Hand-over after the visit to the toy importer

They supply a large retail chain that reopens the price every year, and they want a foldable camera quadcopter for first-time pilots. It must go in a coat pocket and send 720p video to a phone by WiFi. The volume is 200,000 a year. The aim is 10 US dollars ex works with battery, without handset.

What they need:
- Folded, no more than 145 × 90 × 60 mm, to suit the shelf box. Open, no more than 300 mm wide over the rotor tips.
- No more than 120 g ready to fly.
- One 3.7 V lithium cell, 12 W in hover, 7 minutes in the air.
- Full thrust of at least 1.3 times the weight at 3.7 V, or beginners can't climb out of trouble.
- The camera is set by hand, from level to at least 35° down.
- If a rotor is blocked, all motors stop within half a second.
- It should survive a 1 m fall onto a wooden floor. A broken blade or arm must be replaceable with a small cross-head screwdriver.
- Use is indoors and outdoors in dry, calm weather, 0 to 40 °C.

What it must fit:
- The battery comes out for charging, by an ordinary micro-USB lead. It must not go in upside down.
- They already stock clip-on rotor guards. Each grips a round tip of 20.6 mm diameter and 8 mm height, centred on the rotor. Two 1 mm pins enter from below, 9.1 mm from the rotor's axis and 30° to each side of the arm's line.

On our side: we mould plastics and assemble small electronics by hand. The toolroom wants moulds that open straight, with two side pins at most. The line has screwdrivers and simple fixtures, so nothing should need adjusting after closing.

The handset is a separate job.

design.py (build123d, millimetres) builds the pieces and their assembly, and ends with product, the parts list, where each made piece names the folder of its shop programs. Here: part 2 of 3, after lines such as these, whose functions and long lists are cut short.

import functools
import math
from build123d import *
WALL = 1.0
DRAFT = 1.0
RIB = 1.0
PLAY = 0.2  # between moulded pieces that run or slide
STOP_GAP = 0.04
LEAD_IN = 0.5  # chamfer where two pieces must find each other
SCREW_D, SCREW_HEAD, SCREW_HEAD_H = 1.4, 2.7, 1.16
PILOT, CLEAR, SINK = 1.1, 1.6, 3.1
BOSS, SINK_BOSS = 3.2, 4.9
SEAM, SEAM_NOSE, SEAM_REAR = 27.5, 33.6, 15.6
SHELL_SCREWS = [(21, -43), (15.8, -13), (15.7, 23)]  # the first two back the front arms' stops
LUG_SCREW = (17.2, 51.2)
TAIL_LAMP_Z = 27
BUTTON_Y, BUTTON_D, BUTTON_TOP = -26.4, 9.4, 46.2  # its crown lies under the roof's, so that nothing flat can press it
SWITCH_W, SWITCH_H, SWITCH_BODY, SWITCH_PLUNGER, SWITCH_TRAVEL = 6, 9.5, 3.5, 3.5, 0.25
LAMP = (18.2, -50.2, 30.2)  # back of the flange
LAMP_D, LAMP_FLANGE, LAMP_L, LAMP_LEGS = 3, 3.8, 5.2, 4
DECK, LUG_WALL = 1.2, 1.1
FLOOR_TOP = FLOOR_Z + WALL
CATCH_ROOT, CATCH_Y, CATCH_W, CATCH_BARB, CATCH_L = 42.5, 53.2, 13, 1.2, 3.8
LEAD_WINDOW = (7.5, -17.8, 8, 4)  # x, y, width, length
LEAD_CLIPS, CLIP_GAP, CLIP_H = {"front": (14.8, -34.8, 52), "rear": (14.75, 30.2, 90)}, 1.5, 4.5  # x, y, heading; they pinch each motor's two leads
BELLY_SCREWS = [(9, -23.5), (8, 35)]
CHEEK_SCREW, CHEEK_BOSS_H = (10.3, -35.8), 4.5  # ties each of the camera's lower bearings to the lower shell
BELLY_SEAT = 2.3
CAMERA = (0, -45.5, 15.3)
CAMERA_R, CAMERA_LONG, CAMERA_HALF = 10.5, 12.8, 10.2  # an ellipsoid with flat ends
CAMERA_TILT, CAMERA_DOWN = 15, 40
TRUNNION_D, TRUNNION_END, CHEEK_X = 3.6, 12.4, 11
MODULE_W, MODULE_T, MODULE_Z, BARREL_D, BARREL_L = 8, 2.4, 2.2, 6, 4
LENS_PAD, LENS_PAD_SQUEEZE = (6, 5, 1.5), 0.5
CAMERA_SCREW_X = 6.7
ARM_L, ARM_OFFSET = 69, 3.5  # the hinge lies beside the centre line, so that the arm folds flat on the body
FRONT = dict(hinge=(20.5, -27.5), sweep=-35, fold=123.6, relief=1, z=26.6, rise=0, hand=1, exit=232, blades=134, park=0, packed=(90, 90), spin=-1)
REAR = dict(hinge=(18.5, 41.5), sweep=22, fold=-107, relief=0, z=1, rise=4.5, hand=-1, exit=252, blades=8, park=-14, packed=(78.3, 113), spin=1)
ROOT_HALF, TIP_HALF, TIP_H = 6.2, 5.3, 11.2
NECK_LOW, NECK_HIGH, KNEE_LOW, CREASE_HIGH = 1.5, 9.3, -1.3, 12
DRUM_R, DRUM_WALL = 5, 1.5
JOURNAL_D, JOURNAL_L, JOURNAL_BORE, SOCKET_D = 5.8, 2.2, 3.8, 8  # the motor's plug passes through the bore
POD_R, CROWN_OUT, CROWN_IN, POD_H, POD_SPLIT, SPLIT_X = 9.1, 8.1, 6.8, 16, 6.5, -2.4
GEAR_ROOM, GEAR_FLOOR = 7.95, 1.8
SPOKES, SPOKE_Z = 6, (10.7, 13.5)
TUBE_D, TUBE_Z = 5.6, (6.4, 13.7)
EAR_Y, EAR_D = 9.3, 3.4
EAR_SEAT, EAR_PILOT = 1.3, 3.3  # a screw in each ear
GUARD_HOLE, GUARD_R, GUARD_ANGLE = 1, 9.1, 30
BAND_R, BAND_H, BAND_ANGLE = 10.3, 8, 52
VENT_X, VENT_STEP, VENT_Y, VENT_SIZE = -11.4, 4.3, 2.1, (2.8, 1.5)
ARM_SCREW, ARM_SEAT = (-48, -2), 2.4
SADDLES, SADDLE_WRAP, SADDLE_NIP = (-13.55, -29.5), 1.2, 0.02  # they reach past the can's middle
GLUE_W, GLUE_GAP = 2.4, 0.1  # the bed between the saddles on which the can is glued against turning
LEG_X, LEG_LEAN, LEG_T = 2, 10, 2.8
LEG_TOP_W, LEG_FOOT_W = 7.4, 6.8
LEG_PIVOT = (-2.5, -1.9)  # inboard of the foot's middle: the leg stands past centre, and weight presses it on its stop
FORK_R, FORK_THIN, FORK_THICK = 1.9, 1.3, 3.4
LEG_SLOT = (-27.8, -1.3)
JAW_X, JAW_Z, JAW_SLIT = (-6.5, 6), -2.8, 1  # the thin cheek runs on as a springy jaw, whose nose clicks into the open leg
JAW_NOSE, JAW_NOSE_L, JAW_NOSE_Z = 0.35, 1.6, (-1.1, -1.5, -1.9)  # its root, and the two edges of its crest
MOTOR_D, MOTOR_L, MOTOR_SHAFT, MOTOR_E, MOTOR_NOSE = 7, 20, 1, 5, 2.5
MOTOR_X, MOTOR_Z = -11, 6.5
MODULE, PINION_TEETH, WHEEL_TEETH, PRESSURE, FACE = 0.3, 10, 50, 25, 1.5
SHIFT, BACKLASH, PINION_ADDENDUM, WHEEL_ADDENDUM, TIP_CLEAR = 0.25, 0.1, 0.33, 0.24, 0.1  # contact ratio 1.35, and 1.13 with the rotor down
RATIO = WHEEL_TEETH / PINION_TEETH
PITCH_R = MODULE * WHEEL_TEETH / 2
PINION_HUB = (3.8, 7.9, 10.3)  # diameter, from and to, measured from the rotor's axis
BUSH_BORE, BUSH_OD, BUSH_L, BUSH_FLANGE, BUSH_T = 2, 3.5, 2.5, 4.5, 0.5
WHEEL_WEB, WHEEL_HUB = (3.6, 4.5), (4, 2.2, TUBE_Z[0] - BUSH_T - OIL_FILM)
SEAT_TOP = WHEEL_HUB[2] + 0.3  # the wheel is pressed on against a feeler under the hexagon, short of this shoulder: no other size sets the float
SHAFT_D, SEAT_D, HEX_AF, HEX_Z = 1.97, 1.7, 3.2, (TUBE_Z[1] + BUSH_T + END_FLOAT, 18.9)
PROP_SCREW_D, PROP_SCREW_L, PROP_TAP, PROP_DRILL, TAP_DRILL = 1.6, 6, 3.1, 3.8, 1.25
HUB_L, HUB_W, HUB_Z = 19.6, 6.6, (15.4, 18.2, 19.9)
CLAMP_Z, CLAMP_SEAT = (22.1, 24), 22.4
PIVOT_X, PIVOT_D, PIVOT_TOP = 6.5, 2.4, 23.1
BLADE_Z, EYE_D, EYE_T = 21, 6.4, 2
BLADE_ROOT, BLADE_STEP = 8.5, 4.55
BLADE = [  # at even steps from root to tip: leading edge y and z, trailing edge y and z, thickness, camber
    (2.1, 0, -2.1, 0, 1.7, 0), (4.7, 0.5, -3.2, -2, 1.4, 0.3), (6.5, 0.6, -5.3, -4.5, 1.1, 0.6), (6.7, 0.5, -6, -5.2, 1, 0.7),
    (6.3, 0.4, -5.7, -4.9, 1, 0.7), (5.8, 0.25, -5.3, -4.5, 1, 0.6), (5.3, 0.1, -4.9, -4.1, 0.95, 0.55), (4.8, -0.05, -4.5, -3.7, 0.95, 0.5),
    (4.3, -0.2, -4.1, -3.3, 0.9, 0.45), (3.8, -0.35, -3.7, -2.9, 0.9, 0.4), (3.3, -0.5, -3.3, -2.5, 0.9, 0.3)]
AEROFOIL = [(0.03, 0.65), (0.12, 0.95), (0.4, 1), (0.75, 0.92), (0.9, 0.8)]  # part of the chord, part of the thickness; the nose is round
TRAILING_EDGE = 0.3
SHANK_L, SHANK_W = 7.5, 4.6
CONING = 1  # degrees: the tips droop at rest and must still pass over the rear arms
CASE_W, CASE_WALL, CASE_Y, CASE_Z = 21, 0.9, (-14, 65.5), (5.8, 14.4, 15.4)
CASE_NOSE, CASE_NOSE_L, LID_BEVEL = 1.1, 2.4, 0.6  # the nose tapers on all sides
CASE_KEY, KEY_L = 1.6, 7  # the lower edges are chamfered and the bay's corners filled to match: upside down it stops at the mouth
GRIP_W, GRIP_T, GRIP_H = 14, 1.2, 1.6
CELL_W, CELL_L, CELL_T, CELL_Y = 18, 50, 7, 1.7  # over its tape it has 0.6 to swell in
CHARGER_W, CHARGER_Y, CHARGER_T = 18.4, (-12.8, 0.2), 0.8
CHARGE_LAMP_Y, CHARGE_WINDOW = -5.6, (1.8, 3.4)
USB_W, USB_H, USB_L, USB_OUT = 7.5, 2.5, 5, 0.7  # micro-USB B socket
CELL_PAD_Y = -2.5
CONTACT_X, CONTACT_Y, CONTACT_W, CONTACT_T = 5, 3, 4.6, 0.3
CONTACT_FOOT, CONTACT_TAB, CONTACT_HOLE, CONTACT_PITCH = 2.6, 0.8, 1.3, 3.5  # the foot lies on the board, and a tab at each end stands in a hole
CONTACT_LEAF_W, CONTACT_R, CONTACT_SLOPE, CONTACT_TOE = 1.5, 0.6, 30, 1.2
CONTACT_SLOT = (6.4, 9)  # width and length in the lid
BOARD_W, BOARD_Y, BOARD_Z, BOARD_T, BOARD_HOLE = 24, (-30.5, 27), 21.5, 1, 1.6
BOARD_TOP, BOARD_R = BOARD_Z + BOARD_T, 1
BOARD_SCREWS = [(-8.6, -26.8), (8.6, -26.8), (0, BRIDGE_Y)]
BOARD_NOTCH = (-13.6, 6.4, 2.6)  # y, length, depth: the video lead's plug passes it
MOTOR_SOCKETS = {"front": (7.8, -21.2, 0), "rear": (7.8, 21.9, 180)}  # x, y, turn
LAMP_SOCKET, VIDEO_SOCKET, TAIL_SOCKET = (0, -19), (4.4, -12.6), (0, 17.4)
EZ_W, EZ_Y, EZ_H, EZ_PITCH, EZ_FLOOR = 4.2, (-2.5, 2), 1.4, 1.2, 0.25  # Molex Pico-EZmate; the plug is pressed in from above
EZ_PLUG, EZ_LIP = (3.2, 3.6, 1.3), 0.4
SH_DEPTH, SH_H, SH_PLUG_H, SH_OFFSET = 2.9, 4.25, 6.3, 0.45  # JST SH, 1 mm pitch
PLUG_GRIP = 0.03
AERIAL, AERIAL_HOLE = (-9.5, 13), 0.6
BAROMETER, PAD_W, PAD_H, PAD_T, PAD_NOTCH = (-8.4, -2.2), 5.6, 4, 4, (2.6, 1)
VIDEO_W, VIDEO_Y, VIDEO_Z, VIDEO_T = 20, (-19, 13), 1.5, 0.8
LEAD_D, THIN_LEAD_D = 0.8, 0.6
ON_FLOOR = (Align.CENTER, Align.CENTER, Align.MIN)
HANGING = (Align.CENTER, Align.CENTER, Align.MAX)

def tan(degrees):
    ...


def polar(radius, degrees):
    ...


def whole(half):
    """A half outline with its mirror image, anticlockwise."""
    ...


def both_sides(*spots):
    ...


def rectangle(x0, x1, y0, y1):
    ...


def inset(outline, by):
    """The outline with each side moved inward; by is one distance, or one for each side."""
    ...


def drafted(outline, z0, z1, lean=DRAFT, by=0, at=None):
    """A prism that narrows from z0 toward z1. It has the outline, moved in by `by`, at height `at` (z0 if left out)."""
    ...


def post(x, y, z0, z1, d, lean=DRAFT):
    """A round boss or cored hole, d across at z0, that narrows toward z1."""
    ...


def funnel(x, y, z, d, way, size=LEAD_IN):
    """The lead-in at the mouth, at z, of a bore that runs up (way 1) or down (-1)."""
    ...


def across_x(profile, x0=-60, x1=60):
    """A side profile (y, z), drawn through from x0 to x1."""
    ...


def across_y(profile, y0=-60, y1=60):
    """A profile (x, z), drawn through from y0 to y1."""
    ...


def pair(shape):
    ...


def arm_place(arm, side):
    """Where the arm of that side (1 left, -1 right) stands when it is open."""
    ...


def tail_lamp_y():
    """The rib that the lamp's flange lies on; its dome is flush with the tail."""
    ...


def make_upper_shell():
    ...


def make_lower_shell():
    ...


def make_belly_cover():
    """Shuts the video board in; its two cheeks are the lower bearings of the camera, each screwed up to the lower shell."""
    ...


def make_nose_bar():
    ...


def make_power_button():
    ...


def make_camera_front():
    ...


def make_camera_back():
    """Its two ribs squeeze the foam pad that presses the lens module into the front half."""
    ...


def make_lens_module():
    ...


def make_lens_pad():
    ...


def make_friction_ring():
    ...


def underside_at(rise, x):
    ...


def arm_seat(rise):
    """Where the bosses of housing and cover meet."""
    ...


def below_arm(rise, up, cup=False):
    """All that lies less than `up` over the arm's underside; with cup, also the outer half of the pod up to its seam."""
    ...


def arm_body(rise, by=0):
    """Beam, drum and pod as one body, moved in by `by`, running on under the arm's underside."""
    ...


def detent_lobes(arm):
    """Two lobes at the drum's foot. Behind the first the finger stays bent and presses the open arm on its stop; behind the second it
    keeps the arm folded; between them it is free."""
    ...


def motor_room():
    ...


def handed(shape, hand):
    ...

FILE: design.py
@functools.cache
def arm_housing(rear):
    arm = REAR if rear else FRONT
    rise = arm["rise"]
    with BuildPart() as inside:
        for x in SADDLES:
            add(drafted(rectangle(x - RIB / 2, x + RIB / 2, -8, 8), MOTOR_Z - SADDLE_WRAP, 19, -0.55))
        grip = MOTOR_D / 2 - SADDLE_NIP
        add([motor_room(), across_x(whole([(grip + 0.4, MOTOR_Z - SADDLE_WRAP - 0.1), (grip + 0.01, MOTOR_Z - SADDLE_WRAP + LEAD_IN), (grip, MOTOR_Z)]))], mode=Mode.SUBTRACT)
        bed = drafted(rectangle(SADDLES[1], SADDLES[0], -GLUE_W / 2, GLUE_W / 2), MOTOR_Z + 2, 19, 0)
        add(bed - Solid.make_cylinder(MOTOR_D / 2 + GLUE_GAP, 40, Plane((0, 0, MOTOR_Z), z_dir=(-1, 0, 0))))
        for x in (MOTOR_X + RIB / 2 + 0.1, MOTOR_X - MOTOR_L - RIB / 2 - 0.1):  # the motor's end stops
            add(drafted(rectangle(x - RIB / 2, x + RIB / 2, -0.9, 0.9), MOTOR_Z + 2.2, 19, -0.55))
        add(post(*ARM_SCREW, arm_seat(rise), 19, BOSS, -0.55))
        add(arm_body(rise, WALL / 2), mode=Mode.INTERSECT)

    with BuildPart() as housing:
        add(arm_body(rise))
        add([post(0, y, POD_SPLIT - 1, TIP_H - 0.6, EAR_D) for y in (EAR_Y, -EAR_Y)])
        add(arm_body(rise, WALL), mode=Mode.SUBTRACT)
        add(below_arm(rise, WALL, cup=True), mode=Mode.SUBTRACT)
        add(inside.part)

        # the open crown, with the bearing tube on its spokes
        add(post(0, 0, POD_H + 1, TIP_H - 0.5, 2 * CROWN_IN + 0.1), mode=Mode.SUBTRACT)
        with BuildSketch(Plane.XY.offset(SPOKE_Z[0])):
            with PolarLocations(5.2, SPOKES, 30):
                Rectangle(5.6, RIB)
        extrude(amount=SPOKE_Z[1] - SPOKE_Z[0])
        add([post(0, 0, TIP_H + 0.35, z, TUBE_D) for z in TUBE_Z])
        add(post(0, 0, TUBE_Z[0] - 0.1, TUBE_Z[1] + 0.1, BUSH_OD - 0.04, 0), mode=Mode.SUBTRACT)

        with BuildSketch(Plane.XY.offset(TIP_H - 1.4)):
            with Locations(*[(VENT_X - k * VENT_STEP, y) for k in range(4) for y in (VENT_Y, -VENT_Y)]):
                RectangleRounded(*VENT_SIZE, 0.5)
        extrude(amount=6, mode=Mode.SUBTRACT)

        # the hollow journal that the plug and its leads pass through, and the detent's lobes
        add(post(-ARM_L, ARM_OFFSET, rise + NECK_HIGH - 0.1, rise + NECK_HIGH + JOURNAL_L, JOURNAL_D, 0))
        chamfer(housing.edges().filter_by(GeomType.CIRCLE).filter_by(lambda e: abs(e.radius - JOURNAL_D / 2) < 0.01).sort_by(Axis.Z)[-1], LEAD_IN)
        add(post(-ARM_L, ARM_OFFSET, rise + NECK_HIGH - 2, rise + NECK_HIGH + 3, JOURNAL_BORE, 0), mode=Mode.SUBTRACT)
        add(funnel(-ARM_L, ARM_OFFSET, rise + NECK_HIGH - WALL, JOURNAL_BORE, 1), mode=Mode.SUBTRACT)
        add(detent_lobes(arm))
        add(post(*ARM_SCREW, arm_seat(rise) - 0.1, arm_seat(rise) + 5, PILOT, 0), mode=Mode.SUBTRACT)
        add([post(0, y, POD_SPLIT - 0.1, POD_SPLIT + EAR_PILOT, PILOT, 0) for y in (EAR_Y, -EAR_Y)], mode=Mode.SUBTRACT)
    return housing.part


def fork_cheeks():
    """y from and to of the two cheeks that squeeze a leg; the screw's head lies on the thin one."""
    return (-LEG_T / 2 - FORK_THIN, -LEG_T / 2), (LEG_T / 2, LEG_T / 2 + FORK_THICK)


def fork_holes(out=0.5):
    (head, _), (_, end) = fork_cheeks()
    along = lambda y: Plane((LEG_PIVOT[0], y, LEG_PIVOT[1]), z_dir=(0, 1, 0))
    return Solid.make_cylinder(CLEAR / 2, out - head, along(head - out)) + Solid.make_cylinder(PILOT / 2, end + 0.2, along(0))


def over_jaw_nose():
    """The room between the floor and the nose of the leg's jaw, which the mould reaches through the jaw's slit."""
    return drafted(rectangle(JAW_X[1] - JAW_NOSE_L - 0.3, JAW_X[1] + 0.5, -LEG_T / 2 - 0.4, -LEG_T / 2 + JAW_SLIT - 0.1), 0.1, sum(JAW_NOSE_Z[1:]) / 2, 3)


def cover_sinks(rise):
    return [post(*ARM_SCREW, arm_seat(rise) - WALL, arm_seat(rise) - ARM_SEAT - 1, SINK, 0), *(post(0, y, EAR_SEAT, -1, EAR_D + 0.4, 0) for y in (EAR_Y + 0.4, -EAR_Y - 0.4))]


@functools.cache
def arm_cover(rear):
    rise = (REAR if rear else FRONT)["rise"]
    with BuildPart() as band:  # the guard's seat round the tip
        add(post(0, 0, 0, BAND_H, 2 * BAND_R))
        add(drafted([(0, 0), polar(20, -BAND_ANGLE), (20, 0), polar(20, BAND_ANGLE)], 0, BAND_H + 1), mode=Mode.INTERSECT)
        add(post(0, 0, POD_SPLIT, BAND_H + 1, 2 * POD_R + 0.2, -DRAFT), mode=Mode.SUBTRACT)

    with BuildPart() as cover:
        add(arm_body(rise))
        add([post(0, y, 0, POD_SPLIT, EAR_D + 0.2) for y in (EAR_Y, -EAR_Y)])
        add(below_arm(rise, WALL, cup=True), mode=Mode.INTERSECT)
        add(band.part)
        add(post(0, 0, 0, GEAR_FLOOR, 2 * GEAR_ROOM))
        add(below_arm(rise, 0), mode=Mode.SUBTRACT)
        add(post(0, 0, GEAR_FLOOR, POD_SPLIT + 0.1, 2 * GEAR_ROOM, -0.55), mode=Mode.SUBTRACT)
        add([post(0, y, EAR_SEAT - 0.1, POD_SPLIT + 0.1, CLEAR - 0.05, -0.55) for y in (EAR_Y, -EAR_Y)], mode=Mode.SUBTRACT)
        add([post(*polar(GUARD_R, angle), -0.1, 2.8, GUARD_HOLE, 0) for angle in (GUARD_ANGLE, -GUARD_ANGLE)], mode=Mode.SUBTRACT)  # for the guard's pins

        # saddles under the motor, the screw's boss and the lower journal
        for x in SADDLES:
            add(drafted(rectangle(x - RIB / 2, x + RIB / 2, -3.6, 3.6), underside_at(rise, x) + 0.5, MOTOR_Z - 1.5, 0.55))
        add(motor_room(), mode=Mode.SUBTRACT)
        add(post(*ARM_SCREW, arm_seat(rise) - ARM_SEAT + 0.5, arm_seat(rise), SINK_BOSS))
        add(post(*ARM_SCREW, arm_seat(rise) - ARM_SEAT, arm_seat(rise) + 0.1, CLEAR, 0), mode=Mode.SUBTRACT)
        add(cover_sinks(rise), mode=Mode.SUBTRACT)
        neck = rise + NECK_LOW
        add(post(-ARM_L, ARM_OFFSET, neck + 0.1, neck - JOURNAL_L, JOURNAL_D, 0))
        chamfer(cover.edges().filter_by(GeomType.CIRCLE).filter_by(lambda e: abs(e.radius - JOURNAL_D / 2) < 0.01).sort_by(Axis.Z)[0], 0.4)
        add(post(-ARM_L, ARM_OFFSET, neck - JOURNAL_L - 1, neck - 0.1, JOURNAL_BORE, 0), mode=Mode.SUBTRACT)
        add(post(-ARM_L, ARM_OFFSET, neck + 0.5, neck + WALL + 1, 2 * (DRUM_R - DRUM_WALL) - 0.15) - post(-ARM_L, ARM_OFFSET, neck + WALL, neck + 3, 2 * (DRUM_R - DRUM_WALL - RIB), 0))

        if not rear:  # the leg's fork with its jaw, and the slot that it folds into
            x, z = LEG_PIVOT
            with BuildSketch(Plane.XY.offset(-1)):
                with Locations((sum(LEG_SLOT) / 2, 0)):
                    Rectangle(LEG_SLOT[1] - LEG_SLOT[0], LEG_T + 0.5)
                with Locations((sum(JAW_X) / 2 + JAW_SLIT / 2, -(LEG_T + FORK_THIN) / 2)):
                    RectangleRounded(JAW_X[1] - JAW_X[0] + JAW_SLIT, FORK_THIN + 2 * JAW_SLIT, 0.4)
            extrude(amount=MOTOR_Z, mode=Mode.SUBTRACT)
            (back, face), _ = fork_cheeks()
            add(across_y([(JAW_X[0] - 0.5, GEAR_FLOOR), (JAW_X[0] - 0.5, 0), (x, JAW_Z), (JAW_X[1], JAW_Z), (JAW_X[1], GEAR_FLOOR)], back, face))
            add(across_x([(face, JAW_NOSE_Z[0]), *((face + JAW_NOSE, level) for level in JAW_NOSE_Z[1:]), (face, JAW_Z)], JAW_X[1] - JAW_NOSE_L, JAW_X[1]))
            for y0, y1 in fork_cheeks():
                with BuildPart(mode=Mode.PRIVATE) as cheek:
                    with BuildSketch(Plane.XZ):
                        with BuildLine():
                            Polyline((x + FORK_R, z), (x + FORK_R + 0.4, 0.5), (x - FORK_R - 0.4, 0.5), (x - FORK_R, z))
                            ThreePointArc((x - FORK_R, z), (x, z - FORK_R), (x + FORK_R, z))
                        make_face()
                    extrude(amount=8, both=True)
                    add(drafted(rectangle(-9, 9, y0, y1), 1, -5, 0.55 * (y0 > 0), at=z), mode=Mode.INTERSECT)
                add(cheek.part)
            add(fork_holes(), mode=Mode.SUBTRACT)
    return cover.part


def make_front_arm_left():
    return handed(arm_housing(False), 1)


def make_front_arm_right():
    return handed(arm_housing(False), -1)


def make_rear_arm_left():
    return handed(arm_housing(True), -1)


def make_rear_arm_right():
    return handed(arm_housing(True), 1)


def make_front_cover_left():
    return handed(arm_cover(False), 1)


def make_front_cover_right():
    return handed(arm_cover(False), -1)


def make_rear_cover_left():
    return handed(arm_cover(True), -1)


def make_rear_cover_right():
    return handed(arm_cover(True), 1)


def make_leg():
    """Flat in XY about its pivot, as it stands; its shoulder stops against the cover, and has a notch in each face for the jaw's nose."""
    height, top = FRONT["z"] + LEG_PIVOT[1], -LEG_PIVOT[1] - STOP_GAP
    middle = lambda y: LEG_X - LEG_PIVOT[0] + y * tan(LEG_LEAN)
    end, (root, crest, _) = JAW_X[1] - LEG_PIVOT[0], JAW_NOSE_Z
    with BuildPart() as leg:
        with BuildSketch():
            Polygon((middle(-height) - LEG_FOOT_W / 2, -height), (middle(-height) + LEG_FOOT_W / 2, -height), (middle(top) + LEG_TOP_W / 2, top),
                    (0, top), (0, 0), (middle(-1.5) - LEG_TOP_W / 2, -1.5), align=None)
            fillet(vertices().group_by(Axis.Y)[0], 0.8)
        extrude(amount=LEG_T / 2, both=True)
        chamfer(leg.edges().filter_by(lambda e: e.length > 15), 0.5)
        add(across_y(rectangle(end - 2.8, end + 0.1, -LEG_T / 2, LEG_T / 2), -1.7, top))
        Cylinder(top, LEG_T)  # the eye
        Hole(CLEAR / 2 - 0.05)
        flank = math.degrees(math.atan2(root - crest, JAW_NOSE))
        notch = drafted(rectangle(end - JAW_NOSE_L - 0.3, end + 1, JAW_Z - LEG_PIVOT[1] - 0.1, root - LEG_PIVOT[1] + STOP_GAP), LEG_T / 2 + 0.1, LEG_T / 2 - JAW_NOSE - 0.1, [flank, 0, flank, 5], at=LEG_T / 2)
        add([notch, notch.mirror(Plane.XY)], mode=Mode.SUBTRACT)
    return leg.part


# ---------------------------------------------------------------- drive

def make_motor_can():
    with BuildPart() as can:
        Cylinder(MOTOR_D / 2, MOTOR_L, align=HANGING)
        fillet(can.edges().group_by(Axis.Z)[-1], 0.4)
        Cylinder(MOTOR_NOSE / 2, 0.5, align=ON_FLOOR)
        with Locations((0, 0, -MOTOR_L)):
            Cylinder(MOTOR_D / 2 - 0.5, 0.8, mode=Mode.SUBTRACT)
        with Locations((0, 0, 0.5)):
            Hole(MOTOR_SHAFT / 2 + 0.03, MOTOR_L - 1.5)
    return can.part


def make_motor_shaft():
    with BuildPart() as shaft:
        with Locations((0, 0, MOTOR_E)):
            Cylinder(MOTOR_SHAFT / 2, MOTOR_E + MOTOR_L - 3, align=HANGING)
        chamfer(shaft.edges().group_by(Axis.Z)[-1], 0.1)
    return shaft.part


def pinion_flank():
    """Radius and half angle of four points of a flank from root to tip, in the plane of the pitch circle."""
    cone = math.atan2(PINION_TEETH, WHEEL_TEETH)
    pitch = MODULE * PINION_TEETH / 2 / math.cos(cone)
    base = pitch * math.cos(math.radians(PRESSURE))
    thick = MODULE * (math.pi / 2 + 2 * SHIFT * tan(PRESSURE)) - BACKLASH / 3
    involute = lambda r: math.tan(math.acos(min(base / r, 1))) - math.acos(min(base / r, 1))
    radii = (pitch - WHEEL_ADDENDUM - TIP_CLEAR, base, pitch + PINION_ADDENDUM / 3, pitch + PINION_ADDENDUM)
    return [(r * math.cos(cone) * PITCH_R / (PITCH_R - (r - pitch) * math.sin(cone)), math.degrees((thick / 2 / pitch + involute(pitch) - involute(r)) / math.cos(cone))) for r in radii]


def make_pinion():
    """Straight bevel pinion; the apex of its cone is the origin, and the motor lies toward -Z."""
    hub_d, hub_from, hub_to = PINION_HUB
    with BuildPart() as pinion:
        for far in (PITCH_R - FACE, hub_from):
            with BuildSketch(Plane.XY.offset(-far)):
                with BuildLine():
                    for k in range(PINION_TEETH):
                        angle = 360 * k / PINION_TEETH
                        up, down, following = ([polar(r * far / PITCH_R, at + way * half) for r, half in pinion_flank()] for at, way in ((angle, -1), (angle, 1), (angle + 360 / PINION_TEETH, -1)))
                        Line(*up[:2])
                        ThreePointArc(*up[1:])
                        Line(up[-1], down[-1])
                        ThreePointArc(*down[:0:-1])
                        Polyline(down[1], down[0], following[0])
                make_face()
        loft(ruled=True)
        add(post(0, 0, -hub_from, -hub_to, hub_d + 0.2, 8))
        add(post(0, 0, 0, -hub_to - 1, MOTOR_SHAFT - 0.03, 0), mode=Mode.SUBTRACT)
        chamfer(pinion.edges().group_by(Axis.Z)[0].sort_by(SortBy.LENGTH)[0], 0.2)
    return pinion.part


def make_crown_wheel():
    """Straight bevel wheel, at its height in the pod, with a gap on -X."""
    cone, reach = math.atan2(PINION_TEETH, WHEEL_TEETH), math.hypot(PITCH_R, PITCH_R / RATIO)
    half = (MODULE * (math.pi / 2 - 2 * SHIFT * tan(PRESSURE)) - BACKLASH * 2 / 3) / 2
    root, inner = PINION_ADDENDUM + TIP_CLEAR, 1 - FACE / reach

    def on_cone(size, up, side=0):
        return Vector(size * (reach * math.cos(cone) + up * math.sin(cone)), size * side, MOTOR_Z + size * (up * math.cos(cone) - reach * math.sin(cone)))

    def section(size):
        flank = [(up, half - up * tan(PRESSURE)) for up in (-root - 0.1, WHEEL_ADDENDUM)]
        return Wire.make_polygon([on_cone(size, up, side) for up, side in flank] + [on_cone(size, up, -side) for up, side in reversed(flank)])

    hub_d, hub_low, hub_top = WHEEL_HUB
    rim_out, rim_in = on_cone(1.05, -root), on_cone(inner - 0.015, -root)
    with BuildPart() as wheel:
        with BuildSketch(Plane.XZ):
            Polygon((SEAT_D / 2 - 0.03, hub_low), (hub_d / 2 - 0.1, hub_low), (hub_d / 2, WHEEL_WEB[0]), (rim_out.X, WHEEL_WEB[0]), (rim_out.X, rim_out.Z),
                    (rim_in.X, rim_in.Z), (rim_in.X - 0.3, WHEEL_WEB[1]), (hub_d / 2, WHEEL_WEB[1]), (hub_d / 2 - 0.1, hub_top),
                    (SEAT_D / 2 + 0.02, hub_top), (SEAT_D / 2 - 0.03, hub_top - 0.3), align=None)
        revolve(axis=Axis.Z)
        with PolarLocations(0, WHEEL_TEETH, 180 / WHEEL_TEETH):
            add(Solid.make_loft([section(inner), section(1.03)], ruled=True))
        add(post(0, 0, hub_low - 1, MOTOR_Z, 2 * PITCH_R + 0.25), mode=Mode.INTERSECT)
        with PolarLocations(3.8, 5):
            Hole(1.1)
    return wheel.part


def make_rotor_shaft():
    """Hexagon for the hub on top, tapped M1.6; a knurled seat for the crown wheel below."""
    with BuildPart() as shaft:
        with BuildSketch(Plane.XY.offset(HEX_Z[0])):
            RegularPolygon(HEX_AF / 2, 6, major_radius=False)
        extrude(amount=HEX_Z[1] - HEX_Z[0])
        add(post(0, 0, SEAT_TOP, HEX_Z[0], SHAFT_D, 0))
        add(post(0, 0, WHEEL_HUB[1], SEAT_TOP, SEAT_D, 0))
        chamfer(shaft.edges().group_by(Axis.Z)[0], 0.3)
        with Locations((0, 0, HEX_Z[1])):
            Hole(PROP_SCREW_D / 2, PROP_TAP)
            Hole(TAP_DRILL / 2, PROP_DRILL)
    return shaft.part


def make_bush():
    with BuildPart() as bush:
        Cylinder(BUSH_FLANGE / 2, BUSH_T, align=ON_FLOOR)
        Cylinder(BUSH_OD / 2, BUSH_L - BUSH_T, align=HANGING)
        chamfer(bush.edges().group_by(Axis.Z)[0], 0.3)
        Hole(BUSH_BORE / 2)
    return bush.part


# ---------------------------------------------------------------- propeller, at its height over the pod

def make_hub():
    foot, plate, top = HUB_Z
    with BuildPart() as hub:
        with BuildSketch(Plane.XY.offset(plate)):
            RectangleRounded(HUB_L, HUB_W, 2.4)
        extrude(amount=top - plate)
        chamfer(hub.edges().group_by(Axis.Z)[0], 0.5)
        add(post(0, 0, plate, foot, HUB_W - 0.6))
        add(pair(post(PIVOT_X, 0, top, PIVOT_TOP, PIVOT_D, 0.55)))
        chamfer(hub.edges().group_by(Axis.Z)[-1], 0.3)
        with BuildSketch(Plane.XY.offset(HEX_Z[1])):
            RegularPolygon(HEX_AF / 2 + 0.03, 6, major_radius=False)
        extrude(amount=foot - HEX_Z[1], taper=-0.55, mode=Mode.SUBTRACT)
        Hole(PROP_SCREW_D / 2 + 0.1)
    return hub.part


def make_clamp_plate():
    under, top = CLAMP_Z
    with BuildPart() as plate:
        with BuildSketch(Plane.XY.offset(under)):
            RectangleRounded(HUB_L, HUB_W, 2.4)
        extrude(amount=top - under)
        fillet(plate.edges().group_by(Axis.Z)[-1], 0.7)
        add(post(0, 0, under, HUB_Z[2], 5.4))
        add([post(x, 0, under, PIVOT_TOP + 0.1, PIVOT_D + 0.15, 0) for x in (PIVOT_X, -PIVOT_X)], mode=Mode.SUBTRACT)
        with Locations((0, 0, top)):
            CounterBoreHole(PROP_SCREW_D / 2 + 0.1, 1.8, top - CLAMP_SEAT)
    return plate.part


def blade_point(k, part, over=0):
    """The point of section k at that part of its chord, `over` its camber line."""
    lead_y, lead_z, trail_y, trail_z, _, camber = BLADE[k]
    z = lead_z + part * (trail_z - lead_z) + 4 * camber * part * (1 - part) + k * BLADE_STEP * tan(CONING)
    return Vector(BLADE_ROOT + k * BLADE_STEP - PIVOT_X, lead_y + part * (trail_y - lead_y), z + over)


def make_blade_a():
    """Turns anticlockwise seen from above; the origin is its pivot."""
    def section(k):
        heights = [*((part, share * BLADE[k][4] / 2) for part, share in AEROFOIL), (1, TRAILING_EDGE / 2 * (1 if k else 3))]
        stations = [*((part, -over) for part, over in reversed(heights)), (0, 0), *heights]
        points = [blade_point(k, *station) for station in stations]
        return Wire([Edge.make_spline(points, parameters=[1 + math.copysign(math.sqrt(part), over) for part, over in stations]), Edge.make_line(points[-1], points[0])])

    with BuildPart() as blade:
        add(Solid.make_loft([section(k) for k in range(len(BLADE))]))
        with BuildSketch():
            Circle(EYE_D / 2)
            SlotOverall(SHANK_L, SHANK_W, align=(Align.MIN, Align.CENTER))
        extrude(amount=EYE_T / 2, both=True)
        Hole((PIVOT_D + PLAY) / 2)
    return blade.part


def make_blade_b():
    return handed(make_blade_a(), -1)


# ---------------------------------------------------------------- battery

def case_body(by=0):
    """The case's outer body, moved in by `by` and then open at the top."""
    (front, back), (floor, rim, _) = CASE_Y, CASE_Z
    half = lambda z: CASE_W / 2 - (rim - z) * tan(0.55)
    section = whole([(half(floor) - CASE_KEY, floor), (half(floor + CASE_KEY), floor + CASE_KEY), (half(rim + 5), rim + 5)])
    rims = [Wire.make_polygon([(x, y, z) for x, z in inset(section, by + lead)]) for y, lead in ((front - 0.01, CASE_NOSE), (front + CASE_NOSE_L + by / 4, 0), (back + 1, 0))]
    return Solid.make_loft(rims, ruled=True) & drafted(rectangle(-15, 15, front, back), rim + by, floor - 1, 0.55, by, rim)


def catch_pocket(by=0):
    """The blind pocket for the catch's barb, behind the cell, grown by `by`."""
    return drafted(rectangle(-2.4, 2.4, CATCH_Y - 0.05, CATCH_Y + CATCH_L + 0.3), CASE_Z[0] + (by / 2 if by else -1), FLOOR_TOP + CATCH_BARB + PLAY + by, DRAFT, -by, CASE_Z[0])


def usb_notch():
    return drafted(rectangle(-USB_W / 2 - 0.4, USB_W / 2 + 0.4, CASE_Y[0] - 3, CASE_Y[0] + 1.5), CASE_Z[1] + 1, CASE_Z[1] - CHARGER_T - USB_H - 0.4, 2)


def grip(z, way):
    """A rib under the case and one on the lid: thumb and finger pull the battery out by them."""
    back = CASE_Y[1] - 0.5
    return drafted(rectangle(-GRIP_W / 2, GRIP_W / 2, back - GRIP_T, back), z, z + way * GRIP_H, 3)


def make_battery_case():
    with BuildPart() as case:
        add(case_body())
        add(case_body(CASE_WALL), mode=Mode.SUBTRACT)
        for y in (CHARGER_Y[0] + 3, CHARGER_Y[1] - 3):  # ledges for the charging board
            add(pair(drafted(rectangle(8, CASE_W / 2, y - RIB / 2, y + RIB / 2), CASE_Z[1] - CHARGER_T, CASE_Z[0], -0.55) & case_body(CASE_WALL / 2)))
        add(pair(drafted(rectangle(7, CASE_W / 2, CHARGER_Y[1] + PLAY, CHARGER_Y[1] + PLAY + RIB), CASE_Z[1] - 0.2, CASE_Z[0], -0.55) & case_body(CASE_WALL / 2)))  # keep the plug's push off the cell
        add(grip(CASE_Z[0], -1))
        add(catch_pocket(CASE_WALL))
        add([usb_notch(), catch_pocket()], mode=Mode.SUBTRACT)
    return case.part


def make_battery_lid():
    (front, back), (_, under, top) = CASE_Y, CASE_Z
    with BuildPart() as lid:
        with BuildSketch(Plane.XY.offset(under)):
            Polygon(*whole([(CASE_W / 2 - CASE_NOSE, front), (CASE_W / 2, front + CASE_NOSE_L), (CASE_W / 2, back)]), align=None)
            with Locations(*both_sides((CONTACT_X, front))):  # the contacts run in on the board's pads
                RectangleRounded(CONTACT_SLOT[0], 2 * CONTACT_SLOT[1], 1, mode=Mode.SUBTRACT)
            with Locations((0, CHARGE_LAMP_Y)):  # the charging lamp stands in this window
                RectangleRounded(*CHARGE_WINDOW, 0.4, mode=Mode.SUBTRACT)
        extrude(amount=top - under)
        add(across_x([(front - 0.1, top - LID_BEVEL), (front + 1.0, top + 0.01), (front - 0.1, top + 0.01)]), mode=Mode.SUBTRACT)
        # two ribs locate it on the case, one before the cell and one behind
        for half, y in ((6.9, CHARGER_Y[1] + PLAY), (CASE_W / 2 - CASE_WALL - 0.1, back - CASE_WALL - 0.1 - RIB)):
            add(drafted(rectangle(-half, half, y, y + RIB), under + 0.1, under - 0.8, 10, at=under))
        add(grip(top, 1))
    return lid.part


def make_cell():
    with BuildPart() as cell:
        Box(CELL_W, CELL_L, CELL_T, align=(Align.CENTER, Align.MIN, Align.MIN))
        fillet(cell.edges().filter_by(Axis.Y), 2)
        chamfer(cell.faces().sort_by(Axis.Y)[-1].edges(), 0.4)
    return cell.part


def make_charging_board():
    with BuildPart() as board:
        with BuildSketch():
            Polygon(*rectangle(-CHARGER_W / 2, CHARGER_W / 2, *CHARGER_Y), align=None)
            chamfer(vertices().group_by(Axis.Y)[0], 0.6)
        extrude(amount=CHARGER_T)
    return board.part


def make_charging_socket():
    with BuildPart() as socket:
        with BuildSketch(Plane.XZ):
            Polygon(*whole([(USB_W / 2, 0), (USB_W / 2, -1.5), (USB_W / 2 - 0.9, -USB_H)]), align=None)
        extrude(amount=-USB_L)
        with BuildSketch(Plane.XZ):  # the mouth of micro-USB B, 6.9 x 1.85, round its tongue
            Polygon(*whole([(3.45, -0.3), (3.45, -1.4), (2.7, -2.15)]), align=None)
            with Locations((0, -0.9)):
                Rectangle(5, 0.6, mode=Mode.SUBTRACT)
        extrude(amount=-3.6, mode=Mode.SUBTRACT)
    return socket.part


def contact_leaf():
    """Length of the straight leaves that brings the contact's knees down on the battery's pad."""
    r, slope = CONTACT_R + CONTACT_T / 2, math.radians(CONTACT_SLOPE)
    return (BOARD_Z - CASE_Z[1] - CONTACT_T - 2 * r * (1 - math.cos(slope))) / math.sin(slope)


def make_battery_contact():
    """Two leaves on one foot. The origin is the middle of the foot's top, which lies on the flight board and takes the leaves' moment."""
    r, heel, toe = CONTACT_R + CONTACT_T / 2, (CONTACT_FOOT / 2, -CONTACT_T / 2), (-CONTACT_FOOT / 2, -CONTACT_T / 2)
    with BuildPart() as contact:
        with BuildSketch(Plane.YZ):
            with BuildLine() as path:
                foot = Line(heel, toe)
                bend = JernArc(foot @ 1, foot % 1, r, CONTACT_SLOPE)
                leaf = Line(bend @ 1, bend @ 1 + (bend % 1) * contact_leaf())
                knee = JernArc(leaf @ 1, leaf % 1, r, -2 * CONTACT_SLOPE)
                Line(knee @ 1, knee @ 1 + (knee % 1) * CONTACT_TOE)
            trace(path.line, CONTACT_T)
        extrude(amount=CONTACT_W / 2, both=True)
        with Locations((0, -CONTACT_FOOT / 2)):
            Box(CONTACT_W - 2 * CONTACT_LEAF_W, 20, 20, align=(Align.CENTER, Align.MAX, Align.CENTER), mode=Mode.SUBTRACT)
        for start, way in ((heel, 1), (toe, -1)):
            with BuildSketch(Plane.YZ):
                with BuildLine() as path:
                    bend = JernArc(start, (way, 0), r, 90 * way)
                    Line(bend @ 1, bend @ 1 + (0, BOARD_T))
                trace(path.line, CONTACT_T)
            extrude(amount=CONTACT_TAB / 2, both=True)
    return contact.part


# ---------------------------------------------------------------- electrics

def board_outline():
    y, length, depth = BOARD_NOTCH
    x = BOARD_W / 2
    return [(-x, BOARD_Y[0]), (x, BOARD_Y[0]), (x, y - length / 2), (x - depth, y - length / 2), (x - depth, y + length / 2), (x, y + length / 2), (x, BOARD_Y[1]), (-x, BOARD_Y[1])]


def make_flight_board():
    with BuildPart() as board:
        with BuildSketch():
            Polygon(*board_outline(), align=None)
            fillet(vertices(), BOARD_R)
            with Locations(*BOARD_SCREWS):
                Circle(BOARD_HOLE / 2, mode=Mode.SUBTRACT)
            with Locations((0, CONTACT_Y)), GridLocations(2 * CONTACT_X, CONTACT_PITCH, 2, 2):
                Circle(CONTACT_HOLE / 2, mode=Mode.SUBTRACT)
            with Locations(AERIAL):
                Circle(AERIAL_HOLE / 2, mode=Mode.SUBTRACT)
        extrude(amount=BOARD_T)
    return board.part


def socket_body(length, depth, height):
    """A shrouded header with a keyway in its front wall."""
    with BuildPart() as socket:
        Box(length, depth, height, align=ON_FLOOR)
        with Locations((0, 0, 1.2)):
            Box(length - 1, depth - 1, height, align=ON_FLOOR, mode=Mode.SUBTRACT)
        with Locations((0, -depth / 2, 2)):
            Box(1.2, 1.2, height, align=ON_FLOOR, mode=Mode.SUBTRACT)
    return socket.part


def plug_body(length, depth, height, top):
    with BuildPart() as plug:
        with Locations((0, 0, 1.2)):
            Box(length - 1 + PLUG_GRIP, depth - 1 + PLUG_GRIP, top - 1.2, align=ON_FLOOR)
        with Locations((0, 0, height + 0.2)):
            Box(length, depth - 0.6, top - height - 0.2, align=ON_FLOOR)
        with Locations((0, 0.4 - depth / 2, 2.2)):
            Box(1, 0.6, top - 2.2, align=ON_FLOOR)
    return plug.part


def make_motor_socket():
    """An open tray with a key in its back wall; the leads leave toward -Y, between two lips."""
    width, length, _ = EZ_PLUG
    with BuildPart() as socket:
        with Locations((0, sum(EZ_Y) / 2)):
            Box(EZ_W, EZ_Y[1] - EZ_Y[0], EZ_H, align=ON_FLOOR)
        with Locations((0, EZ_Y[0] + EZ_LIP + length / 2, EZ_FLOOR)):
            Box(width, length, EZ_H, align=ON_FLOOR, mode=Mode.SUBTRACT)
        with Locations((0, EZ_Y[0], EZ_FLOOR + 0.2)):
            Box(EZ_PITCH + LEAD_D + 0.1, 2, EZ_H, align=ON_FLOOR, mode=Mode.SUBTRACT)
        with Locations((0, EZ_Y[0] + EZ_LIP + length)):
            Box(0.4, 1, EZ_H, align=ON_FLOOR)
    return socket.part


def make_motor_plug():
    width, length, height = EZ_PLUG
    with BuildPart() as plug:
        with Locations((0, EZ_Y[0] + EZ_LIP + length / 2, EZ_FLOOR)):
            Box(width + PLUG_GRIP, length + PLUG_GRIP, height, align=ON_FLOOR)
        with Locations((0, EZ_Y[0] + EZ_LIP + length)):
            Box(0.5, 1.1, 2, align=ON_FLOOR, mode=Mode.SUBTRACT)
    return plug.part


def make_four_way_socket():
    return socket_body(6, SH_DEPTH, SH_H)


def make_four_way_plug():
    return plug_body(6, SH_DEPTH, SH_H, SH_PLUG_H)


def make_two_way_socket():
    return socket_body(4, SH_DEPTH, SH_H)


def make_two_way_plug():
    return plug_body(4, SH_DEPTH, SH_H, SH_PLUG_H)


def make_switch_body():
    with BuildPart() as body:
        Box(SWITCH_W, SWITCH_W, SWITCH_BODY, align=ON_FLOOR)
        with GridLocations(7.4, 4.5, 2, 2):
            Box(1.6, 0.7, 0.3, align=ON_FLOOR)
        with Locations((0, 0, SWITCH_BODY)):
            Hole(SWITCH_PLUNGER / 2 + 0.05, 2 + SWITCH_TRAVEL)
    return body.part


def make_switch_plunger():
    with BuildPart() as plunger:
        with Locations((0, 0, SWITCH_H)):
            Cylinder(SWITCH_PLUNGER / 2, SWITCH_H - SWITCH_BODY + 2, align=HANGING)
        chamfer(plunger.edges().group_by(Axis.Z)[-1], 0.15)
    return plunger.part


def pad_outline():
    """The foam bridges the barometer and shuts draughts off its port."""
    width, height = PAD_NOTCH
    return whole([(width / 2, height), (width / 2, 0), (PAD_W / 2, 0), (PAD_W / 2, PAD_H)])


def make_barometer_pad():
    with BuildPart() as pad:
        with BuildSketch():
            Polygon(*pad_outline(), align=None)
        extrude(amount=PAD_T)
    return pad.part


def make_video_board():
    """WiFi video unit: processor, memory, radio can and the flat cable's socket."""
    with BuildPart() as board:
        with BuildSketch():
            RectangleRounded(VIDEO_W, VIDEO_Y[1] - VIDEO_Y[0], 1)
        extrude(amount=VIDEO_T)
        for x, y, *size in ((-1, -2, 9, 9, 1), (-4, 10, 9, 7, 1.6), (5.5, 9, 5, 4, 1.4), (-2, -14, 10, 3.5, 1.2)):
            with Locations((x, y, VIDEO_T)):
                Box(*size, align=ON_FLOOR)
    return board.part


def make_lamp():
    with BuildPart() as lamp:
        Cylinder(LAMP_D / 2, LAMP_L, align=ON_FLOOR)
        fillet(lamp.edges().group_by(Axis.Z)[-1], LAMP_D / 2 - 0.05)
        Cylinder(LAMP_FLANGE / 2, 1, align=ON_FLOOR)
        with GridLocations(2.5, 0, 2, 1):
            Box(0.5, 0.5, LAMP_LEGS, align=HANGING)
    return lamp.part

def make_screw(length, d=SCREW_D, head=SCREW_HEAD, high=SCREW_HEAD_H, point=1.1):
    """Pan head with a cross recess."""
    with BuildPart() as screw:
        with BuildSketch(Plane.XZ):
            Polygon((0, -length), (d / 2 - point / 2, -length), (d / 2, point - length), (d / 2, 0), (head / 2, 0), (head / 2, high), (0, high), align=None)
        revolve(axis=Axis.Z)
        fillet(screw.edges().group_by(Axis.Z)[-1], 0.5)
        with Locations((0, 0, high)):
            for angle in (0, 90):
                Box(head * 0.55, 0.35, 1.2, rotation=(0, 0, angle), mode=Mode.SUBTRACT)
    return screw.part


# ---------------------------------------------------------------- places

CORNERS = [("front left", FRONT, 1), ("front right", FRONT, -1), ("rear left", REAR, 1), ("rear right", REAR, -1)]
PODS = [arm_place(arm, side) for _, arm, side in CORNERS]
HANDS = [side * arm["hand"] for _, arm, side in CORNERS]
SPINS = [side * arm["spin"] for _, arm, side in CORNERS]  # 1: anticlockwise from above
PROPS = [Pos(pod.position) * Rot(0, 0, 90 - side * (90 - arm["blades"])) for pod, (_, arm, side) in zip(PODS, CORNERS)]
BLADES = [prop * Rot(0, 0, turn) * Pos(PIVOT_X, 0, BLADE_Z) for prop in PROPS for turn in (0, 180)]
MOTORS = [pod * Pos(MOTOR_X, 0, MOTOR_Z) * Rot(0, 90, 0) for pod in PODS]
LEGS = [pod * Pos(LEG_PIVOT[0], 0, LEG_PIVOT[1]) * Rot(90, 0, 0) for pod in PODS[:2]]
EYE = Pos(CAMERA) * Rot(90 + CAMERA_TILT, 0, 0)
UPWARD = Rot(180, 0, 0)  # a screw that is driven from below
MOTOR_PLUGS = [Pos(side * x, y, BOARD_TOP) * Rot(0, 0, turn) for x, y, turn in MOTOR_SOCKETS.values() for side in (1, -1)]
*FOUR_WAYS, TWO_WAY = (Pos(x, y + SH_OFFSET, BOARD_TOP) for x, y in (LAMP_SOCKET, VIDEO_SOCKET, TAIL_SOCKET))


def point(place, x=0, y=0, z=0):
    return [round(v, 3) for v in (place * Pos(x, y, z)).position]


def way(place, x, y, z):
    return [round(v, 4) for v in (Rot(*place.orientation) * Pos(Vector(x, y, z).normalized())).position]


def cable(d, colour, *through):
    return {"d": d, "finish": f"{colour} plastic", "through": list(through)}


def motor_leads(k):
    """From the motor's cap along the arm, up through the hinge, out by the bearing's slot, through the clip and down to the plug."""
    (name, arm, side), pod, hand, plug = CORNERS[k], PODS[k], HANDS[k], MOTOR_PLUGS[k]
    body, top = f"{name} arm", arm["rise"] + NECK_HIGH
    out = Pos(side * arm["hinge"][0], arm["hinge"][1], arm["z"] + top) * Rot(0, 0, 90 - side * (90 - arm["exit"]))
    clip_x, clip_y, heading = LEAD_CLIPS[name.split()[0]]
    clip = Pos(side * clip_x, clip_y, SEAM + CLIP_H - 1.2) * Rot(0, 0, 90 - side * (-90 - heading))
    leads = []
    # Seen from its shaft's end, a clockwise motor (red and blue) turns its rotor anticlockwise, and an anticlockwise one (white and black) clockwise.
    # Plus is red or white and goes to pin 1. The sockets are not mirrored, so the two leads change lanes in the right arms.
    for lane, colour in zip((-side, side), ("red", "blue") if SPINS[k] > 0 else ("white", "black")):
        y, across = hand * (1.6 + 0.45 * lane), -0.4 * lane * side * arm["hand"]
        through = [[body, point(pod, MOTOR_X - MOTOR_L + 0.4, y, MOTOR_Z), way(pod, -1, 0, 0)],
                   [body, point(pod, ARM_SCREW[0], y, arm["rise"] + 5), way(pod, -1, 0, 0)],
                   [body, point(pod, 3.2 - ARM_L, hand * (ARM_OFFSET + 0.45 * lane), top - 4.4), way(pod, -1, 0, 0)],
                   [body, point(pod, -ARM_L, hand * (ARM_OFFSET + 0.45 * lane), top - 1.2), [0, 0, 1]],
                   ["frame", point(out, 0, across, 1), [0, 0, 1]],
                   ["frame", point(out, 2.6, across, 3.6), way(out, 1, 0, 0)]]
        if arm is REAR:
            through += [["frame", point(out, 5, across, 3.6), way(out, 1, 0, 0.1)], ["frame", point(out, 7.8, across, 7), [0, 0, 1]], ["frame", point(clip, -3, across, -3), [0, 0, 1]],
                        ["frame", point(clip, 0, across), way(clip, 1, 0, 0)], ["frame", point(plug, across, EZ_Y[0] - 3, 4), [-0.4 * side, -0.3, -1]]]
        else:
            through += [["frame", point(out, 6, across, -0.5), way(out, 0.2, 0, -1)], ["frame", point(clip, 0, across), way(clip, 1, 0, 0)],
                        ["frame", point(clip, 5.5, across - 3 * side, -1.5), [-0.5 * side, 1, -0.3]]]
        leads.append(cable(LEAD_D, colour, *through, ["frame", point(plug, math.copysign(EZ_PITCH / 2, across * (1 if arm is REAR else -1)), EZ_Y[0] + EZ_LIP, 0.9), way(plug, 0, 1, 0)]))
    return leads


def lamp_leads():
    """The tail lamp's leads are 85 long and lie in a loop under the hump: they are plugged in while the upper shell is held clear."""
    leads = []
    for side in (1, -1):
        for lane, colour in ((-1, "black"), (1, "red")):
            z = LAMP[2] + 1.25 * lane
            leads.append(cable(THIN_LEAD_D, colour, ["frame", [side * LAMP[0], LAMP[1] + LAMP_LEGS, z], [0, 1, 0]], ["frame", [side * 17.4, -43, z], [-0.4 * side, 1, 0]], ["frame", [side * 12.5, -40.5, z + 0.5], [-side, 0.2, 0]],
                               ["frame", [side * 5, -28, 31.5 + lane * 0.5], [-0.2 * side, 1, 0]], ["frame", point(FOUR_WAYS[0], side * (1 + lane / 2), 0, SH_PLUG_H), [0, 0, -1]]))
    for lane, colour in ((-1, "black"), (1, "red")):
        leads.append(cable(THIN_LEAD_D, colour, ["frame", [1.25 * lane, tail_lamp_y() - 1 - LAMP_LEGS, TAIL_LAMP_Z], [0, -1, 0]], ["frame", [lane / 2, 24, 37], [0, -1, 0.2]],
                           ["frame", [lane / 2, 2, 41], [0, -1, 0]], ["frame", [lane / 2, -2.5, 36.5], [0, 0, -1]], ["frame", [lane / 2, 2, 32], [0, 1, 0]], ["frame", [lane / 2, TAIL_SOCKET[1] - 3, 32], [0, 1, 0]],
                           ["frame", point(TWO_WAY, lane / 2, 0, SH_PLUG_H), [0, 0, -1]]))
    return leads


def video_leads():
    """Four leads through the floor and the flight board's notch; the flat cable has a loop for the camera's tilt."""
    top, (notch, _, depth) = VIDEO_Z + VIDEO_T, BOARD_NOTCH
    leads = []
    for k, colour in enumerate(("red", "black", "yellow", "white")):
        x, y, plug = BOARD_W / 2 - depth / 2, notch + 0.8 * (1.5 - k), point(FOUR_WAYS[1], k - 1.5, 0, SH_PLUG_H)
        leads.append(cable(THIN_LEAD_D, colour, ["frame", [5 + 1.3 * k, LEAD_WINDOW[1], top], [0, 0, 1]], ["frame", [6.5 + k, LEAD_WINDOW[1], 12], [0, 0, 1]], ["frame", [x, y, BOARD_Z - 1], [0, 0, 1]], ["frame", [x, y, plug[2]], [0, 0, 1]],
                           ["frame", [(x + plug[0]) / 2, (y + plug[1]) / 2, plug[2] + (x - plug[0]) / 2], [-1, 0, 0]], ["frame", plug, [0, 0, -1]]))
    flat = cable(0.3, "#b8791e", ["camera", point(EYE, 0, -3.4, MODULE_Z), way(EYE, 0, -0.3, -1)], ["camera", point(EYE, 0, -5.3, -6), way(EYE, 0, 0, -1)], ["camera", point(EYE, 0, -5.3, -9.5), way(EYE, 0, 0, -1)],
                 ["frame", [0, -28, 15.5], [0, 1, 0]], ["frame", [0, -24.5, 12], [0, 0, -1]], ["frame", [0, -28.2, 6.3], [0, 0, -1]], ["frame", [0, -25, 3.2], [0, 1, 0]],
                 ["frame", [-2, VIDEO_Y[0] + 0.25, top + 0.6], [0, 1, 0]])
    aerials = [cable(1, "black", ["frame", [-4, VIDEO_Y[1] - 2.5, top + 0.8], [0, 1, 0]], ["frame", [-2, 38, 2.6], [0, 1, 0]]),
               cable(THIN_LEAD_D, "white", ["frame", [*AERIAL, BOARD_TOP], [0, 0, 1]], ["frame", [AERIAL[0], 9, 35], [0, -1, 0.3]], ["frame", [AERIAL[0], -8, 37], [0, -1, 0]])]
    return [*leads, flat, *aerials]


def cell_leads():
    under = CASE_Z[1] - CHARGER_T
    return [cable(1.2, colour, ["battery", [x, CELL_Y, CASE_Z[0] + 3.5], [0, -1, 0]], ["battery", [x, CELL_PAD_Y, under], [0, 0, 1]]) for x, colour in ((CONTACT_X, "red"), (-CONTACT_X, "black"))]


if __name__ == "__main__":
    blade_a, blade_b, can, motor_shaft, pinion = make_blade_a(), make_blade_b(), make_motor_can(), make_motor_shaft(), make_pinion()
    wheel, shaft, bush, hub, clamp, leg = make_crown_wheel(), make_rotor_shaft(), make_bush(), make_hub(), make_clamp_plate(), make_leg()
    lamp, contact, ring, motor_socket, motor_plug = make_lamp(), make_battery_contact(), make_friction_ring(), make_motor_socket(), make_motor_plug()
    four_socket, four_plug = make_four_way_socket(), make_four_way_plug()
    short_screw, screw, leg_screw, pod_screw = (make_screw(length) for length in (4, 5, 7, 8))
    prop_screw = make_screw(PROP_SCREW_L, PROP_SCREW_D, 3.2, 1.3, 0.2)

    assembly = Compound(children=[
        Pos() * make_lower_shell(),  # Lower shell-1
        Pos() * make_upper_shell(),  # Upper shell-1
        Pos() * make_belly_cover(),  # Belly cover-1
        Pos() * make_nose_bar(),  # Nose bar-1
        Pos(0, BUTTON_Y) * make_power_button(),  # Power button-1
        PODS[0] * make_front_arm_left(),  # Front arm left-1
        PODS[1] * make_front_arm_right(),  # Front arm right-1
        PODS[2] * make_rear_arm_left(),  # Rear arm left-1
        PODS[3] * make_rear_arm_right(),  # Rear arm right-1
        PODS[0] * make_front_cover_left(),  # Front cover left-1
        PODS[1] * make_front_cover_right(),  # Front cover right-1
        PODS[2] * make_rear_cover_left(),  # Rear cover left-1
        PODS[3] * make_rear_cover_right(),  # Rear cover right-1
        *[place * leg for place in LEGS],  # Leg
        *[place * can for place in MOTORS],  # Motor
        *[place * motor_shaft for place in MOTORS],  # Motor shaft
        *[pod * Pos(0, 0, MOTOR_Z) * Rot(0, 90, 0) * pinion for pod in PODS],  # Pinion
        *[pod * wheel for pod in PODS],  # Crown wheel
        *[pod * seat * bush for pod in PODS for seat in (Pos(0, 0, TUBE_Z[1]), Pos(0, 0, TUBE_Z[0]) * UPWARD)],  # Bush
        *[place * shaft for place in PROPS],  # Rotor shaft
        *[place * hub for place in PROPS],  # Hub
        *[place * clamp for place in PROPS],  # Clamp plate
        *[place * blade_a for k, place in enumerate(BLADES) if SPINS[k // 2] > 0],  # Blade A
        *[place * blade_b for k, place in enumerate(BLADES) if SPINS[k // 2] < 0],  # Blade B
        EYE * make_camera_front(),  # Camera front-1
        EYE * make_camera_back(),  # Camera back-1
        EYE * Pos(0, 0, MODULE_Z) * make_lens_module(),  # Lens module-1
        EYE * Pos(0, 0, MODULE_Z - LENS_PAD[2]) * make_lens_pad(),  # Lens pad-1
        *[EYE * Pos(side * (CAMERA_HALF + CHEEK_X) / 2, 0, 0) * Rot(0, 90, 0) * ring for side in (1, -1)],  # Friction ring
        Pos(0, sum(VIDEO_Y) / 2, VIDEO_Z) * make_video_board(),  # Video board-1
        Pos(0, 0, BOARD_Z) * make_flight_board(),  # Flight board-1
        Pos(0, BUTTON_Y, BOARD_TOP) * make_switch_body(),  # Switch body-1
        Pos(0, BUTTON_Y, BOARD_TOP) * make_switch_plunger(),  # Switch plunger-1
        Pos(*BAROMETER, BOARD_TOP) * Rot(90, 90, 0) * Pos(0, 0, -PAD_T / 2) * make_barometer_pad(),  # Barometer pad-1
        *[Pos(x, y, BOARD_Z) * contact for x, y in both_sides((CONTACT_X, CONTACT_Y))],  # Battery contact
        *[place * motor_socket for place in MOTOR_PLUGS],  # Motor socket
        *[place * motor_plug for place in MOTOR_PLUGS],  # Motor plug
        *[place * four_socket for place in FOUR_WAYS],  # Four-way socket
        *[place * four_plug for place in FOUR_WAYS],  # Four-way plug
        TWO_WAY * make_two_way_socket(),  # Two-way socket-1
        TWO_WAY * make_two_way_plug(),  # Two-way plug-1
        *[Pos(spot) * Rot(90, 0, 90) * lamp for spot in both_sides(LAMP)],  # Nose lamp
        Pos(0, tail_lamp_y() - 1, TAIL_LAMP_Z) * Rot(-90, 0, 0) * lamp,  # Tail lamp-1
        Pos() * make_battery_case(),  # Battery case-1
        Pos() * make_battery_lid(),  # Battery lid-1
        Pos(0, CELL_Y, CASE_Z[0] + CASE_WALL) * make_cell(),  # Cell-1
        Pos(0, 0, CASE_Z[1] - CHARGER_T) * make_charging_board(),  # Charging board-1
        Pos(0, CHARGER_Y[0] - USB_OUT, CASE_Z[1] - CHARGER_T) * make_charging_socket(),  # Charging socket-1
        *[pod * Pos(ARM_SCREW[0], hand * ARM_SCREW[1], arm_seat(arm["rise"]) - WALL) * UPWARD * screw for pod, hand, (_, arm, _) in zip(PODS, HANDS, CORNERS)],  # Arm screw
        *[pod * Pos(0, y, EAR_SEAT) * UPWARD * pod_screw for pod in PODS for y in (EAR_Y, -EAR_Y)],  # Pod screw
        *[Pos(x, y, SEAM - DECK) * UPWARD * screw for x, y in both_sides(*SHELL_SCREWS)],  # Shell screw
        *[Pos(x, y, SEAM_REAR - DECK) * UPWARD * screw for x, y in both_sides(LUG_SCREW)],  # Shell screw
        *[Pos(x, y, BELLY_SEAT - WALL) * UPWARD * short_screw for x, y in both_sides(*BELLY_SCREWS)],  # Belly screw
        *[Pos(x, y, CAMERA[2] - DECK) * UPWARD * screw for x, y in both_sides(CHEEK_SCREW)],  # Cheek screw
        *[Pos(x, y, BOARD_TOP) * screw for x, y in BOARD_SCREWS],  # Board screw
        *[EYE * Pos(side * CAMERA_SCREW_X, 0, -DECK) * UPWARD * screw for side in (1, -1)],  # Camera screw
        *[pod * Pos(LEG_PIVOT[0], hand * fork_cheeks()[0][0], LEG_PIVOT[1]) * Rot(90 * hand, 0, 0) * leg_screw for pod, hand in zip(PODS[:2], HANDS)],  # Leg screw
        *[place * Pos(0, 0, CLAMP_SEAT) * prop_screw for place in PROPS],  # Propeller screw
    ])

    GREY, BLACK = "#565b70 plastic", "#141416 plastic"
    MOTOR = "coreless motor 7 x 20, shaft 1, 3.7 V, 50000 rpm"
    SWITCH = "tact push switch SMD, 6 mm square, 9.5 mm high, 2.6 N, with return dome"

    def made(name, material="ABS", finish=GREY, **more):
        return {name: {"folder": name.lower().replace(" ", "_"), "material": material, "finish": finish, **more}}

    def bought(name, what, material, finish, grams):
        return {name: {"bought": what, "material": material, "finish": finish, "grams": grams}}

    def copies(name, *numbers):
        return [f"{name}-{n}" for n in numbers]

    def put(names, source, travel=20):
        return {"put": [names] if isinstance(names, str) else names, "from": source, "travel": travel}

    UP, DOWN = [0, 0, 1], [0, 0, -1]
    bodies, joints, joins, couples, stops, drives, limbs, followers = {"frame": ["Lower shell-1"]}, [], [], [], [], [], [], []
    arm_groups, propellers, folded = [], [], {}
